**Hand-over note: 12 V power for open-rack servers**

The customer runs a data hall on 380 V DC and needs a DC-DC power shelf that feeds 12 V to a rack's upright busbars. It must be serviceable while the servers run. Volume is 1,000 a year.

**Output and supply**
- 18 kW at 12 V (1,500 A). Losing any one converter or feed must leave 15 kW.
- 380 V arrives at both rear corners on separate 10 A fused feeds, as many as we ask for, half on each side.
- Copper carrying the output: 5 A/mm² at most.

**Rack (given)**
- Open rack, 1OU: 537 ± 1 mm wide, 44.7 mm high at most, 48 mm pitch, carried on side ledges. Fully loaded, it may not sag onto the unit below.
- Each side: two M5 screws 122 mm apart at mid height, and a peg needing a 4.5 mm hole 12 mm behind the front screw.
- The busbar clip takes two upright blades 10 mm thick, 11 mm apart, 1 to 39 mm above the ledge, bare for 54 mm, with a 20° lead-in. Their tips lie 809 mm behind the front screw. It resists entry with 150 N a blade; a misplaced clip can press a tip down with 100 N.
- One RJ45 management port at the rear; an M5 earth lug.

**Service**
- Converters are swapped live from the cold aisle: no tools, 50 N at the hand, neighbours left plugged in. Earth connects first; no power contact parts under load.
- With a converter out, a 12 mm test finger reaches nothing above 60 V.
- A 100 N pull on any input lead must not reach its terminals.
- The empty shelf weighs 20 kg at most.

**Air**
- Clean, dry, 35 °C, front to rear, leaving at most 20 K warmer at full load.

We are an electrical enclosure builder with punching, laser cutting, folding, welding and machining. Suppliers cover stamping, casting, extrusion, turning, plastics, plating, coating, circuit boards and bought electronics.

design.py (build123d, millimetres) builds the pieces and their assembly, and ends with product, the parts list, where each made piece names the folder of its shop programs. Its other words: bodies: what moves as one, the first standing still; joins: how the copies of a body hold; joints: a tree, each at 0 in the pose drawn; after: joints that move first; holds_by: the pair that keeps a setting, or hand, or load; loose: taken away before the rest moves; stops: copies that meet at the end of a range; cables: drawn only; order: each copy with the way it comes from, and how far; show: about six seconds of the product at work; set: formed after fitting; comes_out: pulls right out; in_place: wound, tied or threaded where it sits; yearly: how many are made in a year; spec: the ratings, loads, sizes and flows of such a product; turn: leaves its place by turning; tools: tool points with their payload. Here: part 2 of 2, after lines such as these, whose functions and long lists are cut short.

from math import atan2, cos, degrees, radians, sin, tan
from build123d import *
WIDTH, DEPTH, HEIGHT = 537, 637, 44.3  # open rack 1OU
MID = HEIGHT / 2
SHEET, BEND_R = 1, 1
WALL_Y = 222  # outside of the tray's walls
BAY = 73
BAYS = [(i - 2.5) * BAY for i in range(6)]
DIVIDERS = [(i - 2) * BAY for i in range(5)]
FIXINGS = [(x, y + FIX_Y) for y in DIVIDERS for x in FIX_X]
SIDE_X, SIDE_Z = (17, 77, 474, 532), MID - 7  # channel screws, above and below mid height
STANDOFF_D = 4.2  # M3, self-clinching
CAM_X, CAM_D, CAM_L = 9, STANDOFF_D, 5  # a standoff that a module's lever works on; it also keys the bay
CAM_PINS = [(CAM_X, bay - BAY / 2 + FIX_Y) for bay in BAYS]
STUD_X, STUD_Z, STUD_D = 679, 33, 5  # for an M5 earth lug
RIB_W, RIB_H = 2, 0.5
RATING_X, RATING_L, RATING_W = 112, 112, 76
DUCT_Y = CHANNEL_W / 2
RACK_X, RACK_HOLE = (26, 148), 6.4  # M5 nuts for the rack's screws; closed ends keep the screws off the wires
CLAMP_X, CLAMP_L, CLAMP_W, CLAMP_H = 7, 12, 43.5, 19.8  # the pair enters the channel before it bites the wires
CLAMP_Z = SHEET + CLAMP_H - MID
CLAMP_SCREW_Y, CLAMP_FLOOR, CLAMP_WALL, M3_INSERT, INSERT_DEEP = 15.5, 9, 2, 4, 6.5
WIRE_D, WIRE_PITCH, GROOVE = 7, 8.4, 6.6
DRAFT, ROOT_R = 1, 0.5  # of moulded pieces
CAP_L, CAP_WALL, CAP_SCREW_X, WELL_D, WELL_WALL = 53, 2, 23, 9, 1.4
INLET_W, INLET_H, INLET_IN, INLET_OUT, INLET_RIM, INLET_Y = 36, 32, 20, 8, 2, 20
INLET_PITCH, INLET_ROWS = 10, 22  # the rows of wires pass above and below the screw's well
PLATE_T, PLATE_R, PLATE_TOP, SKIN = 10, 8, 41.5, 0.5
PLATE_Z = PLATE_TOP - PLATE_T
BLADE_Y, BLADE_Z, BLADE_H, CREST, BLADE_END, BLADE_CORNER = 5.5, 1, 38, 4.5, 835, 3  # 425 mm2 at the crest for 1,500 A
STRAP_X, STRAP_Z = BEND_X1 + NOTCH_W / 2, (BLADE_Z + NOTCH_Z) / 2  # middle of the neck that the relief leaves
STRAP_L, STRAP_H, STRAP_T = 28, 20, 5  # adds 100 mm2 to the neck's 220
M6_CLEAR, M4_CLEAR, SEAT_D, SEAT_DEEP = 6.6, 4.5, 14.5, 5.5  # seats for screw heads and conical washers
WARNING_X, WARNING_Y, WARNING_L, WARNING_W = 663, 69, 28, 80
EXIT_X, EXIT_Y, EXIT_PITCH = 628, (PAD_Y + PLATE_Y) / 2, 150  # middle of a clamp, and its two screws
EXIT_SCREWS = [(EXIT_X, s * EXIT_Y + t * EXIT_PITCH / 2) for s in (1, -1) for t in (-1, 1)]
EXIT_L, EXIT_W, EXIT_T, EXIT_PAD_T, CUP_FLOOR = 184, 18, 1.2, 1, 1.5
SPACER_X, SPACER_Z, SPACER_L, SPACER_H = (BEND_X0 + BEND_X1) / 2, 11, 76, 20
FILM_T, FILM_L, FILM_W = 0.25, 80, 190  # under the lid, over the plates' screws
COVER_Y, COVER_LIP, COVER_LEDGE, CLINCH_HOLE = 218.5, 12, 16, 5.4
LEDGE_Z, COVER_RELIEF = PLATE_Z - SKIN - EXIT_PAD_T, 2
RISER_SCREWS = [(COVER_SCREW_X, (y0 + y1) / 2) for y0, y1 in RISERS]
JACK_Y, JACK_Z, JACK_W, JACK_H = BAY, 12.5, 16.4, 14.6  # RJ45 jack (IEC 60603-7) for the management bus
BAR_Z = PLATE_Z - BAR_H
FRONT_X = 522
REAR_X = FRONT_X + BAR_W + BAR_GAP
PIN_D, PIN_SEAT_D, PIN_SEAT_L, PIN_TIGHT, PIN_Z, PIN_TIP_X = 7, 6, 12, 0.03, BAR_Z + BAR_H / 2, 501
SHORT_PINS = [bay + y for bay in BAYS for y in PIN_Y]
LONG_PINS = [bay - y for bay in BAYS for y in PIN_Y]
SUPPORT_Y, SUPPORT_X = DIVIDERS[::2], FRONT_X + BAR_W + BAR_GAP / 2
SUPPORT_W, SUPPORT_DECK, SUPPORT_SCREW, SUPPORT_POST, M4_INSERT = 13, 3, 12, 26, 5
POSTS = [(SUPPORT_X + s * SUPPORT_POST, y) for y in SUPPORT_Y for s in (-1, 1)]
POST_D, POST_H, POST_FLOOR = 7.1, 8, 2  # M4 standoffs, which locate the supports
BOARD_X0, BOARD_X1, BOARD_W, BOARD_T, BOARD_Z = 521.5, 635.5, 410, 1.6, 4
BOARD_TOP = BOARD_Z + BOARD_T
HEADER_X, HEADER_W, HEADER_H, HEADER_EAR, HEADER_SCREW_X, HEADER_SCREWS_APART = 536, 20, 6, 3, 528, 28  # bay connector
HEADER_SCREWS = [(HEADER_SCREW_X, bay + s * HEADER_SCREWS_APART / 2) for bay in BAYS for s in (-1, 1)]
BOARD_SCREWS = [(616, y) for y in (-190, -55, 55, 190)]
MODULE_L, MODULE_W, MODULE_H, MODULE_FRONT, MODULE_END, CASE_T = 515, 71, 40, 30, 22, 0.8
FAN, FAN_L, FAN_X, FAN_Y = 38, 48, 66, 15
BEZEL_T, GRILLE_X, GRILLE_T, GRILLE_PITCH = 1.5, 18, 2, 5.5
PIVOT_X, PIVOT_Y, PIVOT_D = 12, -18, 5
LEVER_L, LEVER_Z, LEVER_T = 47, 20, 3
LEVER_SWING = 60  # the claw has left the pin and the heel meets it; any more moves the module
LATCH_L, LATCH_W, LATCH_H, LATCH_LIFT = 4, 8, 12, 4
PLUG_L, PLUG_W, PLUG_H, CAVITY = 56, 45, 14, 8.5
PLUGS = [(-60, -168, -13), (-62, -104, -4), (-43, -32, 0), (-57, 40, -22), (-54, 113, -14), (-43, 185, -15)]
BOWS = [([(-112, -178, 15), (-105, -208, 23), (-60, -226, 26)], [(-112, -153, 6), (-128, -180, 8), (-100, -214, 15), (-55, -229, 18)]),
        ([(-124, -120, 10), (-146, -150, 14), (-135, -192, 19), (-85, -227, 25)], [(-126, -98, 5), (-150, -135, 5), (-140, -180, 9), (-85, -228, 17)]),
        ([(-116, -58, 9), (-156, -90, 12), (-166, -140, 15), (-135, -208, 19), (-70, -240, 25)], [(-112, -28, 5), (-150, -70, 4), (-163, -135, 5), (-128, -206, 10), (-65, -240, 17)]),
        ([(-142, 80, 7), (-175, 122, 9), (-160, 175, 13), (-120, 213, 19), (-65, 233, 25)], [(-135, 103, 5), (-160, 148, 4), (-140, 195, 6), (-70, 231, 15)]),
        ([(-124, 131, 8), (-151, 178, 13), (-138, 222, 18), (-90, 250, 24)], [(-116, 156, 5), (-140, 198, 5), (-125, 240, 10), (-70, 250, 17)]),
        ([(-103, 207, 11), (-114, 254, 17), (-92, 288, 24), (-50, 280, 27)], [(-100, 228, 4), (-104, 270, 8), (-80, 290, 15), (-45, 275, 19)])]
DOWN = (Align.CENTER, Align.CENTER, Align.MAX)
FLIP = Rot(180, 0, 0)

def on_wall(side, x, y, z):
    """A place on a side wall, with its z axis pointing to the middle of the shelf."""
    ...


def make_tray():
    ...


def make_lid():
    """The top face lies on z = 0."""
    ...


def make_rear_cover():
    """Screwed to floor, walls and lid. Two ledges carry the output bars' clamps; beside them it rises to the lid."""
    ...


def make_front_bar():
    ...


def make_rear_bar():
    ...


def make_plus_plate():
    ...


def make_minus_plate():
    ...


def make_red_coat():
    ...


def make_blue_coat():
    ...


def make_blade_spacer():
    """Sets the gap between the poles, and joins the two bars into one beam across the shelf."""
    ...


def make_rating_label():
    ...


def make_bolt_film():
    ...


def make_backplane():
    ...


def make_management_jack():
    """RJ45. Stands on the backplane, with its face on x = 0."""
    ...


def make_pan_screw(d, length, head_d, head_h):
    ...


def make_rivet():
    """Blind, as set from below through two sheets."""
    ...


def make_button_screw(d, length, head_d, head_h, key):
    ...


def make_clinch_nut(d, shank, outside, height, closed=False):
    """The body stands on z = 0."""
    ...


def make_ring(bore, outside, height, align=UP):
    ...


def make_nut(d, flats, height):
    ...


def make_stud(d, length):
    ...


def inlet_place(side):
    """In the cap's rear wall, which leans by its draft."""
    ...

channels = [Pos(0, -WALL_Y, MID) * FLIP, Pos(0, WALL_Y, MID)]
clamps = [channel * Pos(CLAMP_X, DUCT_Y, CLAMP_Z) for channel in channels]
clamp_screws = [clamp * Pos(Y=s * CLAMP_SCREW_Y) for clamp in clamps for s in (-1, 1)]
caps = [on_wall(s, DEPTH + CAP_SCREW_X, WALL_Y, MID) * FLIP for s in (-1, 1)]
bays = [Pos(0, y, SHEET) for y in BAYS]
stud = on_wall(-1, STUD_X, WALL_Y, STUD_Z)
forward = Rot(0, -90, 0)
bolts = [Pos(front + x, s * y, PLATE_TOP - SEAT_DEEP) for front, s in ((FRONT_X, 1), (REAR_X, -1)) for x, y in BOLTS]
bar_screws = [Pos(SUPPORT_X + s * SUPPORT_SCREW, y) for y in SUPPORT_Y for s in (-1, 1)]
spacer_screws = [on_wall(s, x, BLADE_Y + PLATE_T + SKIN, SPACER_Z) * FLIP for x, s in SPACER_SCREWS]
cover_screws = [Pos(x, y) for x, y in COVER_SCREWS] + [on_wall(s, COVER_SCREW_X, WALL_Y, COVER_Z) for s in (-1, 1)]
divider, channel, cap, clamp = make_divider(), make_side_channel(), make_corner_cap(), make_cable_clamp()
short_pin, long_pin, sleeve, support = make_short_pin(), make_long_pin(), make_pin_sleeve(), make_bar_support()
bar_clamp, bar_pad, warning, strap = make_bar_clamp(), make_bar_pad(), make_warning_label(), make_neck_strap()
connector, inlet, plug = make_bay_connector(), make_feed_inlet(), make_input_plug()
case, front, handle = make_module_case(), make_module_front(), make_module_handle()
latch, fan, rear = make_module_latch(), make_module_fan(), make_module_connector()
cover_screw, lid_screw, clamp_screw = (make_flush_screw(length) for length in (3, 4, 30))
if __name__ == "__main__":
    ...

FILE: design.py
    m3x4, m3x5, m3x8 = (make_pan_screw(3, length, 5.6, 2.4) for length in (4, 5, 8))
    m4x8, m4x12, m4x20, m4x22 = (make_pan_screw(4, length, 8, 3.1) for length in (8, 12, 20, 22))
    m6x20, conical, washer = make_button_screw(6, 20, 10.5, 3.3, 4), make_ring(6.4, 14, 1.5), make_ring(4.3, 9, 0.8)
    standoff, post = make_ring(3, STANDOFF_D, BOARD_Z), make_ring(4, POST_D, POST_H)

    m3_insert, m4_insert = make_ring(3, M3_INSERT, 6, DOWN), make_ring(4, M4_INSERT, 8, DOWN)
    ledge_nut, rack_nut = make_clinch_nut(4, CLINCH_HOLE, 7.9, 2), make_clinch_nut(5, RACK_HOLE, 8.7, 9, closed=True)
    rivet, cam_pin = make_rivet(), make_ring(3, CAM_D, CAM_L)

    assembly = Compound(children=[
        Location() * make_tray(),  # Tray-1
        Pos(Z=HEIGHT) * make_lid(),  # Lid-1
        *[Pos(Y=y) * divider for y in DIVIDERS],  # Divider
        *[place * channel for place in channels],  # Side channel
        Location() * make_rear_cover(),  # Rear cover-1
        *[place * cap for place in caps],  # Corner cap
        *[place * turn * clamp for place in clamps for turn in (FLIP, Rot())],  # Cable clamp
        Pos(FRONT_X, 0, BAR_Z) * make_front_bar(),  # Front busbar-1
        Pos(REAR_X, 0, BAR_Z) * make_rear_bar(),  # Rear busbar-1
        *[Pos(FRONT_X, y, PIN_Z) * forward * short_pin for y in SHORT_PINS],  # Short pin
        *[Pos(REAR_X, y, PIN_Z) * forward * long_pin for y in LONG_PINS],  # Long pin
        *[Pos(REAR_X, y, PIN_Z) * forward * sleeve for y in LONG_PINS],  # Pin sleeve
        *[Pos(SUPPORT_X, y, BAR_Z - SUPPORT_DECK) * support for y in SUPPORT_Y],  # Bar support
        Location() * make_plus_plate(),  # Plus plate-1
        Location() * make_minus_plate(),  # Minus plate-1
        *[on_wall(s, STRAP_X, BLADE_Y + PLATE_T + STRAP_T, STRAP_Z) * strap for s in (1, -1)],  # Neck strap
        Location() * make_red_coat(),  # Red coat-1
        Location() * make_blue_coat(),  # Blue coat-1
        Pos(SPACER_X, 0, SPACER_Z) * Rot(X=90) * make_blade_spacer(),  # Blade spacer-1
        *[Pos(EXIT_X, s * EXIT_Y, LEDGE_Z) * Rot(Z=90) * bar_pad for s in (1, -1)],  # Bar pad
        *[Pos(EXIT_X, s * EXIT_Y, PLATE_TOP + SKIN + EXIT_T) * Rot(180, 0, 90) * bar_clamp for s in (1, -1)],  # Bar clamp
        Pos(SUPPORT_X, 0, HEIGHT - SHEET - RIB_H - FILM_T) * make_bolt_film(),  # Bolt film-1
        *[Pos(WARNING_X, s * WARNING_Y, PLATE_TOP + SKIN) * warning for s in (1, -1)],  # Warning label
        Pos(RATING_X, 0, HEIGHT) * make_rating_label(),  # Rating label-1
        Pos(Z=BOARD_Z) * make_backplane(),  # Backplane-1
        *[Pos(0, y, BOARD_TOP) * connector for y in BAYS],  # Bay connector
        Pos(DEPTH, JACK_Y, BOARD_TOP) * make_management_jack(),  # Management jack-1
        *[inlet_place(s) * inlet for s in (-1, 1)],  # Feed inlet
        *[Pos(x, y) * Rot(Z=angle) * plug for x, y, angle in PLUGS],  # Input plug
        *[bay * case for bay in bays],  # Module case
        *[bay * front for bay in bays],  # Module front
        *[bay * Pos(PIVOT_X, PIVOT_Y) * handle for bay in bays],  # Module handle
        *[bay * Pos(0, MODULE_W / 2 - BEZEL_T, LEVER_Z - 0.5) * latch for bay in bays],  # Module latch
        *[bay * Pos(FAN_X, FAN_Y, MODULE_H / 2) * fan for bay in bays],  # Module fan
        *[bay * Pos(X=MODULE_L) * rear for bay in bays],  # Module connector
        *[Pos(x, y) * cam_pin for x, y in CAM_PINS],  # Cam pin
        *[Pos(x, y) * FLIP * rivet for x, y in FIXINGS],  # Rivet
        *[Pos(x, y, HEIGHT) * lid_screw for x, y in FIXINGS + RISER_SCREWS],  # Lid screw
        *[place * FLIP * cover_screw for place in cover_screws],  # Cover screw
        *[on_wall(s, x, WALL_Y + SHEET, MID + z) * FLIP * m3x4 for s in (-1, 1) for x in SIDE_X for z in (-SIDE_Z, SIDE_Z)],  # Channel screw
        *[on_wall(s, x, WIDTH / 2 - SHEET, MID) * rack_nut for s in (-1, 1) for x in RACK_X],  # Rack nut
        *[place * Pos(Z=CAP_WALL) * m3x5 for place in caps],  # Cap screw
        *[place * Pos(Z=-CLAMP_H - SHEET) * FLIP * clamp_screw for place in clamp_screws],  # Clamp screw
        *[place * Pos(Z=CLAMP_FLOOR) * m3_insert for place in clamp_screws],  # Clamp insert
        *[Pos(x, y) * standoff for x, y in HEADER_SCREWS + BOARD_SCREWS],  # Standoff
        *[Pos(x, y, BOARD_TOP) * m3x5 for x, y in BOARD_SCREWS],  # Board screw
        *[Pos(x, y, BOARD_TOP + HEADER_EAR) * m3x8 for x, y in HEADER_SCREWS],  # Connector screw
        *[Pos(x, y) * post for x, y in POSTS],  # Support standoff
        *[Pos(x, y, POST_H + POST_FLOOR) * m4x8 for x, y in POSTS],  # Support screw
        *[place * Pos(Z=BAR_Z) * m4_insert for place in bar_screws],  # Support insert
        *[place * Pos(Z=PLATE_Z) * m4x22 for place in bar_screws],  # Bar screw
        *[place * conical for place in bolts],  # Conical washer
        *[place * Pos(Z=1.5) * m6x20 for place in bolts],  # Plate screw
        *[place * washer for place in spacer_screws],  # Spacer washer
        *[place * Pos(Z=0.8) * m4x20 for place in spacer_screws],  # Spacer screw
        *[Pos(x, y, LEDGE_Z - SHEET) * FLIP * ledge_nut for x, y in EXIT_SCREWS],  # Ledge nut
        *[Pos(x, y, PLATE_TOP - SEAT_DEEP + CUP_FLOOR) * m4x12 for x, y in EXIT_SCREWS],  # Ledge screw
        stud * make_stud(STUD_D, 20),  # Earth stud-1
        stud * Pos(Z=SHEET) * make_ring(5.3, 10, 1),  # Toothed washer-1
        stud * Pos(Z=SHEET + 1) * make_nut(5, 8, 4.7),  # Earth nut-1
    ])


def copies(name, count, first=1):
    return [f"{name}-{i}" for i in range(first, first + count)]


def on_plug(n, x, y, way=(-1, 0)):
    """A cable's point and direction, given in the axes of plug n."""
    x0, y0, angle = PLUGS[n - 1]
    c, s = cos(radians(angle)), sin(radians(angle))
    return [f"plug {n}", [x0 + c * x - s * y, y0 + s * x + c * y, PLUG_H / 2], [c * way[0] - s * way[1], s * way[0] + c * way[1], 0]]

def pigtail(n, plus):
    """6 mm2, double insulated: from the bay's plug through clamp and channel to the inlet. Black is plus"""
    side, lane, row = (1 if n > 3 else -1), abs(BAYS[n - 1]) / BAY - 1.5, (-1 if plus else 1)
    y, z = side * (WALL_Y + DUCT_Y + lane * WIRE_PITCH), MID + side * CLAMP_Z + row * WIRE_D / 2
    start, bow = on_plug(n, 2 - PLUG_L / 2, (2 if plus else -2) * CAVITY), BOWS[n - 1][plus]
    line = [start[1], *bow, (-10, y, z)]
    through = [start, *[[f"plug {n}" if k == 0 else "shelf", line[k + 1], [b - a for a, b in zip(line[k], line[k + 2])]] for k in range(len(bow))]]
    through += [["shelf", [x, y, z], REAR] for x in (-5, SIDE_X[-1] + 20)]
    through += [["shelf", list((inlet_place(side) * Pos(x, side * lane * INLET_PITCH, row * INLET_ROWS / 2)).position), REAR] for x in (-CAP_L, 2 - INLET_IN)]
    return {"d": WIRE_D, "finish": "black rubber" if plus else "#2747a8 plastic", "through": through}


def interlock(n):
    return {"d": 1.6, "finish": "black rubber", "through": [
        on_plug(n, 2 - PLUG_L / 2, CAVITY), on_plug(n, -11 - PLUG_L / 2, 0, (0, -1)), on_plug(n, 2 - PLUG_L / 2, -CAVITY, (1, 0))]}


def made(folder, material, finish, **more):
    return {"folder": folder, "material": material, "finish": finish, **more}


def thread(male, d, start, end):
    return {"male": male, "d": d, "pitch": {3: 0.5, 5: 0.8}[d], "from": start, "to": end}


def flush(length):
    return {"bought": f"flush screw M3 x {length}, undercut head 4.8 x 0.7, cross recess", "material": "zinc steel", "finish": "zinc steel",
            "threads": [thread(True, 3, [0, 0, -1], [0, 0, -length])]}


def put(names, way, travel=60):
    return {"put": names, "from": way, "travel": travel}


STEEL, BRIGHT = "galvanised steel DX51D", "zinc steel"
MODULE = ("DC-DC converter module 380 V to 12 V 3 kW, hot-swap, with front socket, fuse, cam lever and latch, all rear sockets float 1, "
          "fan 38 x 48 12 V 20 W 30 CFM 900 Pa")
MODULE_PARTS = ("Module case", "Module front", "Module fan", "Module connector")
SIX = range(1, 7)
ABOVE, BELOW, FRONT, REAR, NEAR, FAR = [0, 0, 1], [0, 0, -1], [-1, 0, 0], [1, 0, 0], [0, -1, 0], [0, 1, 0]

product = {
    "name": "18 kW DC-DC power shelf",
    "yearly": 1000,
    "pieces": {
        "Tray": made("tray", STEEL, BRIGHT),
        "Lid": made("lid", STEEL, BRIGHT),
        "Divider": made("divider", STEEL, BRIGHT),
        "Side channel": made("side_channel", STEEL, BRIGHT),

        "Rear cover": made("rear_cover", STEEL, BRIGHT),
        "Corner cap": made("corner_cap", "PC-ABS V0", "#4a4844 plastic"),
        "Cable clamp": made("cable_clamp", "PA6-GF30 V0", "black plastic"),
        "Front busbar": made("front_bar", "copper", "tin"),
        "Rear busbar": made("rear_bar", "copper", "tin"),
        "Short pin": made("short_pin", "copper", "silver"),
        "Long pin": made("long_pin", "copper", "silver"),
        "Pin sleeve": made("pin_sleeve", "PBT-GF30 V0", "black plastic"),
        "Bar support": made("bar_support", "PBT-GF30 V0", "black plastic"),
        "Plus plate": made("plus_plate", "copper", "silver"),
        "Minus plate": made("minus_plate", "copper", "silver"),
        "Neck strap": made("neck_strap", "copper", "silver"),
        "Blade spacer": made("blade_spacer", "phenolic laminate", "brown plastic"),
        "Bar clamp": made("bar_clamp", "PBT-GF30 V0", "black plastic"),
        "Bar pad": made("bar_pad", "PC V0", "black plastic"),
        "Bolt film": made("bolt_film", "PC V0", "white plastic"),
        "Warning label": made("warning_label", "PET", "#f0dc28 plastic"),
        "Rating label": made("rating_label", "PET", "#f4f2e8 plastic"),
        "Backplane": made("backplane", "FR4", "green"),
        # fused onto the hot, plated bars in a fluidised bed; drawn because it takes room in the clamps
        "Red coat": {"bought": "insulating epoxy resin powder for busbars, V0, 130 C, red", "material": "epoxy resin", "finish": "#c0302a plastic", "grams": 45},
        "Blue coat": {"bought": "insulating epoxy resin powder for busbars, V0, 130 C, blue", "material": "epoxy resin", "finish": "#1c3090 plastic", "grams": 40},
        "Bay connector": {"bought": "blind-mate board header, 8 signals, earthed guide pin, screw flanges", "material": "PBT-GF30 V0", "finish": "black plastic", "grams": 8},
        "Management jack": {"bought": "RJ45 jack IEC 60603-7, right-angled, 8 solder leads, two board pegs", "material": "PBT-GF30 V0", "finish": "black plastic", "grams": 5},
        "Feed inlet": {"bought": "DC panel inlet, 6 poles 600 V 30 A, keyed, touch-safe, latching, crimp contacts 6 mm2", "material": "PBT-GF30 V0", "finish": "black plastic", "grams": 40},
        "Input plug": {"bought": "DC power plug 600 V 30 A, 5 cavities, keyed, touch-safe, latching, bar with two screws grips the wires' jackets against 100 N", "material": "PBT-GF30 V0", "finish": "black plastic", "grams": 40},
        "Module case": {"bought": MODULE, "material": "steel", "finish": BRIGHT, "grams": 2200},
        "Module front": {"bought": MODULE, "material": "PC-ABS V0", "finish": "black plastic", "grams": 25},
        "Module handle": {"bought": MODULE, "material": "steel", "finish": "blackened steel", "grams": 20},
        "Module latch": {"bought": MODULE, "material": "steel", "finish": "blackened steel", "grams": 4},
        "Module fan": {"bought": MODULE, "material": "PBT-GF30 V0", "finish": "black plastic", "grams": 80},
        "Module connector": {"bought": MODULE, "material": "PBT-GF30 V0", "finish": "black plastic", "grams": 90},
        "Cam pin": {"bought": "STANDOFF M3x5"},
        "Rivet": {"bought": "countersunk blind rivet 3 x 5, steel", "material": "zinc steel", "finish": BRIGHT, "set": True},
        # the machine screws have a thread-locking patch
        "Lid screw": flush(4),
        "Cover screw": flush(3),
        "Clamp screw": flush(30),
        "Clamp insert": {"bought": "INSERT M3x6"},
        "Channel screw": {"bought": "ISO7045 M3x4"},
        "Rack nut": {"bought": "self-clinching nut M5, closed end, steel", "material": "zinc steel", "finish": BRIGHT, "threads": [thread(False, 5, [0, 0, -0.9], [0, 0, 7])]},
        "Cap screw": {"bought": "ISO7045 M3x5"},
        "Standoff": {"bought": "STANDOFF M3x4"},
        "Board screw": {"bought": "ISO7045 M3x5"},
        "Connector screw": {"bought": "ISO7045 M3x8"},
        "Support standoff": {"bought": "STANDOFF M4x8"},
        "Support screw": {"bought": "ISO7045 M4x8"},
        "Support insert": {"bought": "INSERT M4x8"},
        "Bar screw": {"bought": "ISO7045 M4x22"},
        "Plate screw": {"bought": "ISO7380 M6x20"},
        "Conical washer": {"bought": "conical spring washer DIN 6796 M6, 6.4 x 14 x 1.5, 2 high when free", "material": "spring steel", "finish": BRIGHT},
        "Spacer screw": {"bought": "ISO7045 M4x20"},
        "Spacer washer": {"bought": "ISO7089 M4"},
        "Ledge screw": {"bought": "ISO7045 M4x12"},
        "Ledge nut": {"bought": "CLINCH M4"},
        "Earth stud": {"bought": "STUD M5x20"},
        "Toothed washer": {"bought": "toothed lock washer DIN 6798 A M5", "material": "spring steel", "finish": BRIGHT},
        "Earth nut": {"bought": "ISO4032 M5"},
    },
    "bodies": {
        "shelf": ["Tray-1"],
        **{f"module {n}": [f"{part}-{n}" for part in MODULE_PARTS] for n in SIX},
        **{f"lever {n}": [f"Module handle-{n}"] for n in SIX},
        **{f"latch {n}": [f"Module latch-{n}"] for n in SIX},
        **{f"plug {n}": [f"Input plug-{n}"] for n in SIX},
    },
    "joins": [
        *[[name, host, "press"] for host, names in (  # clinched or heat-set
            ("Tray-1", [*copies("Standoff", 16), *copies("Support standoff", 6), *copies("Cam pin", 6), "Earth stud-1"]),
            ("Rear cover-1", copies("Ledge nut", 4)),
            *[(f"Side channel-{k}", copies("Rack nut", 2, 2 * k - 1)) for k in (1, 2)],
            *[(f"Cable clamp-{2 * k}", copies("Clamp insert", 2, 2 * k - 1)) for k in (1, 2)],
            *[(f"Bar support-{k}", copies("Support insert", 2, 2 * k - 1)) for k in (1, 2, 3)]) for name in names],
        *[[name, "Front busbar-1", "press"] for name in copies("Short pin", 12)],
        *[[name, "Rear busbar-1", "press"] for name in copies("Long pin", 12)],
        *[[name, "Backplane-1", "solder"] for name in [*copies("Bay connector", 6), "Management jack-1"]],
        ["Neck strap-1", "Plus plate-1", "solder"], ["Neck strap-2", "Minus plate-1", "solder"],  # brazed
        *[[a, b, "glue"] for a, b in (
            ("Red coat-1", "Plus plate-1"), ("Blue coat-1", "Minus plate-1"), ("Warning label-1", "Red coat-1"),
            ("Warning label-2", "Blue coat-1"), ("Rating label-1", "Lid-1"), ("Bolt film-1", "Lid-1"))],
    ],
    "joints": [
        # a plug lies on the floor and moves freely on its wires
        *[{"name": f"plug {n}", "type": "slide", "on": "shelf", "moves": f"plug {n}", "at": [*PLUGS[n - 1][:2], 0], "axis": ABOVE,
           "range": [0, 80], "loose": True} for n in SIX],
        *[{"name": f"module {n}", "type": "slide", "on": "shelf", "moves": f"module {n}", "at": [0, BAYS[n - 1], MID], "axis": FRONT,
           "range": [0, MODULE_L + 20], "comes_out": True, "after": {f"latch {n}": LATCH_LIFT, f"lever {n}": LEVER_SWING},
           "holds_by": [f"Module handle-{n}", f"Cam pin-{n}"]} for n in SIX],
        *[{"name": f"lever {n}", "type": "hinge", "on": f"module {n}", "moves": f"lever {n}", "at": [PIVOT_X, BAYS[n - 1] + PIVOT_Y, MID], "axis": ABOVE,
           "range": [0, LEVER_SWING], "after": {f"latch {n}": LATCH_LIFT}, "holds_by": [f"Module handle-{n}", f"Module latch-{n}"]} for n in SIX],
        *[{"name": f"latch {n}", "type": "slide", "on": f"module {n}", "moves": f"latch {n}", "at": [0, BAYS[n - 1] + MODULE_W / 2, MID], "axis": ABOVE,
           "range": [0, LATCH_LIFT], "holds_by": [f"Module latch-{n}", f"Module front-{n}"]} for n in SIX],
    ],
    "stops": [*[{"joint": f"module {n}", "at": 0, "between": [f"Module connector-{n}", "Tray-1"]} for n in SIX],
              *[{"joint": f"lever {n}", "at": LEVER_SWING, "between": [f"Module handle-{n}", f"Cam pin-{n}"]} for n in SIX]],
    "cables": [pigtail(n, plus) for n in SIX for plus in (False, True)] + [interlock(n) for n in SIX],
    "order": [
        put(["Tray-1"], ABOVE),
        put([*copies("Standoff", 16), *copies("Support standoff", 6), *copies("Cam pin", 6)], BELOW),
        put(["Earth stud-1"], NEAR),
        put(copies("Divider", 5), ABOVE),
        put(copies("Rivet", 25), BELOW),
        {"group": "backplane", "steps": [put(["Backplane-1"], ABOVE), put([*copies("Bay connector", 6), "Management jack-1"], ABOVE)]},
        put(["@backplane"], ABOVE),
        put(copies("Board screw", 4) + copies("Connector screw", 12), ABOVE),
        {"group": "cover", "steps": [put(["Rear cover-1"], ABOVE), {"put": copies("Ledge nut", 4), "path": [[0, 0, -2], [-30, 0, 0]]}]},
        {"put": ["@cover"], "path": [[18, 0, 0], [0, 0, 60]]},
        put(copies("Cover screw", 6), BELOW),
        put(["Cover screw-7"], NEAR),
        put(["Cover screw-8"], FAR),
        *[step for k in (1, 2, 3) for step in (
            {"group": f"support {k}", "steps": [put([f"Bar support-{k}"], ABOVE), put(copies("Support insert", 2, 2 * k - 1), ABOVE)]},
            put([f"@support {k}"], ABOVE))],
        put(copies("Support screw", 6), ABOVE),
        {"group": "rear bar", "steps": [put(["Rear busbar-1"], ABOVE), put(copies("Long pin", 12), FRONT)]},
        {"group": "busbars", "steps": [
            put(["Front busbar-1"], ABOVE), put(copies("Short pin", 12), FRONT), put(copies("Pin sleeve", 12), REAR), put(["@rear bar"], REAR, 80)]},
        {"put": ["@busbars"], "path": [[0, 0, 4], [17, 0, 0], [0, 0, 50]]},  # the pins pass under the dividers' flanges
        put(copies("Bar screw", 6), ABOVE),
        put(copies("Bar pad", 2), ABOVE),
        *[{"group": pole, "steps": [put([f"{pole} plate-1"], ABOVE), put([f"Neck strap-{k}"], out), {"put": [f"{colour} coat-1"], "in_place": "poured"},  # dipped hot
                                    put([f"Warning label-{k}"], ABOVE)]} for k, pole, colour, out in ((1, "Plus", "Red", FAR), (2, "Minus", "Blue", NEAR))],
        {"group": "output bars", "steps": [
            put(["Blade spacer-1"], ABOVE),
            *[step for pole, out, own in (("Plus", FAR, (1, 3)), ("Minus", NEAR, (2, 4))) for step in (
                put([f"@{pole}"], out), put([f"Spacer washer-{k}" for k in own], out, 200), put([f"Spacer screw-{k}" for k in own], out, 200))]]},
        put(["@output bars"], ABOVE),
        put(copies("Conical washer", 8), ABOVE),
        put(copies("Plate screw", 8), ABOVE),
        put(copies("Bar clamp", 2), ABOVE),
        put(copies("Ledge screw", 4), ABOVE),
        {"group": "lid", "steps": [put(["Lid-1"], ABOVE), put(["Bolt film-1"], BELOW)]},
        put(["@lid"], ABOVE),
        put(copies("Lid screw", 28), ABOVE),
        *[step for k, out, inward, up in ((0, NEAR, FAR, ABOVE), (1, FAR, NEAR, BELOW)) for step in (
            {"group": f"channel {k + 1}", "steps": [put([f"Side channel-{k + 1}"], out), put(copies("Rack nut", 2, 2 * k + 1), inward)]},
            put([f"@channel {k + 1}"], out),  # over the wires, which come crimped into their inlet and plugs
            put(copies("Channel screw", 8, 8 * k + 1), out, 70),
            {"group": f"cap {k + 1}", "steps": [put([f"Corner cap-{k + 1}"], out), put([f"Feed inlet-{k + 1}"], [tan(radians(DRAFT)), inward[1], 0])]},
            put([f"@cap {k + 1}"], REAR, 90),
            put([f"Cap screw-{k + 1}"], out),
            {"group": f"clamp {k + 1}", "steps": [  # closed round the wires
                put([f"Cable clamp-{2 * k + 2}"], up), put(copies("Clamp insert", 2, 2 * k + 1), [0, 0, -up[2]]), put([f"Cable clamp-{2 * k + 1}"], up)]},
            put([f"@clamp {k + 1}"], FRONT),
            put(copies("Clamp screw", 2, 2 * k + 1), up))],
        put(["Toothed washer-1"], FAR, 25),
        put(["Earth nut-1"], FAR, 25),
        put(["Rating label-1"], ABOVE),
        *[put([f"{part}-{n}" for part in (*MODULE_PARTS, "Module latch")], FRONT, MODULE_L + 30) for n in SIX],
        # each lever comes open on its module, and is swung shut round its pin
        *[{**put([f"Module handle-{n}"], FRONT), "turn": {"at": [PIVOT_X, BAYS[n - 1] + PIVOT_Y, 0], "axis": ABOVE, "angle": LEVER_SWING}} for n in SIX],
        put(copies("Input plug", 6), ABOVE),
    ],
    "show": [
        {"move": {f"plug {n}": 80 for n in SIX}, "seconds": 0.8},
        {"move": {"latch 3": LATCH_LIFT}, "seconds": 0.5},
        {"move": {"lever 3": LEVER_SWING}, "seconds": 0.6},
        {"move": {"module 3": 340}, "seconds": 1.3},
        {"move": {"module 3": 0}, "seconds": 1.3},
        {"move": {"lever 3": 0}, "seconds": 0.6},
        {"move": {"latch 3": 0}, "seconds": 0.4},
        {"move": {f"plug {n}": 0 for n in SIX}, "seconds": 0.8},
    ],
    "spec": {
        "volts": 380, "watts": 18000, "size": [None, WIDTH, HEIGHT], "grams": 32600,
        "loads": [{"on": "Front busbar-1", "newtons": 150, "way": REAR, "at": [FRONT_X, BAYS[2], PIN_Z]},
                  *[{"on": "Plus plate-1", "newtons": newtons, "way": way, "at": [BLADE_END, BLADE_Y + PLATE_T / 2, BLADE_Z + BLADE_H / 2]}
                    for newtons, way in ((150, FRONT), (100, BELOW))]],
        "mates": [["Tray-1", "open rack 1OU"]],
        "swap": {"pull": FRONT, "grip": "Module handle-3", "release": "latch 3", "tools": False},
        "air": {"in": FRONT, "watts": 750, "rise": 18},
        "amps": {"Front busbar-1": 750, "Rear busbar-1": 750, "Plus plate-1": 1500, "Minus plate-1": 1500,
                 "Long pin-1": 125, "Short pin-1": 125},
    },
}
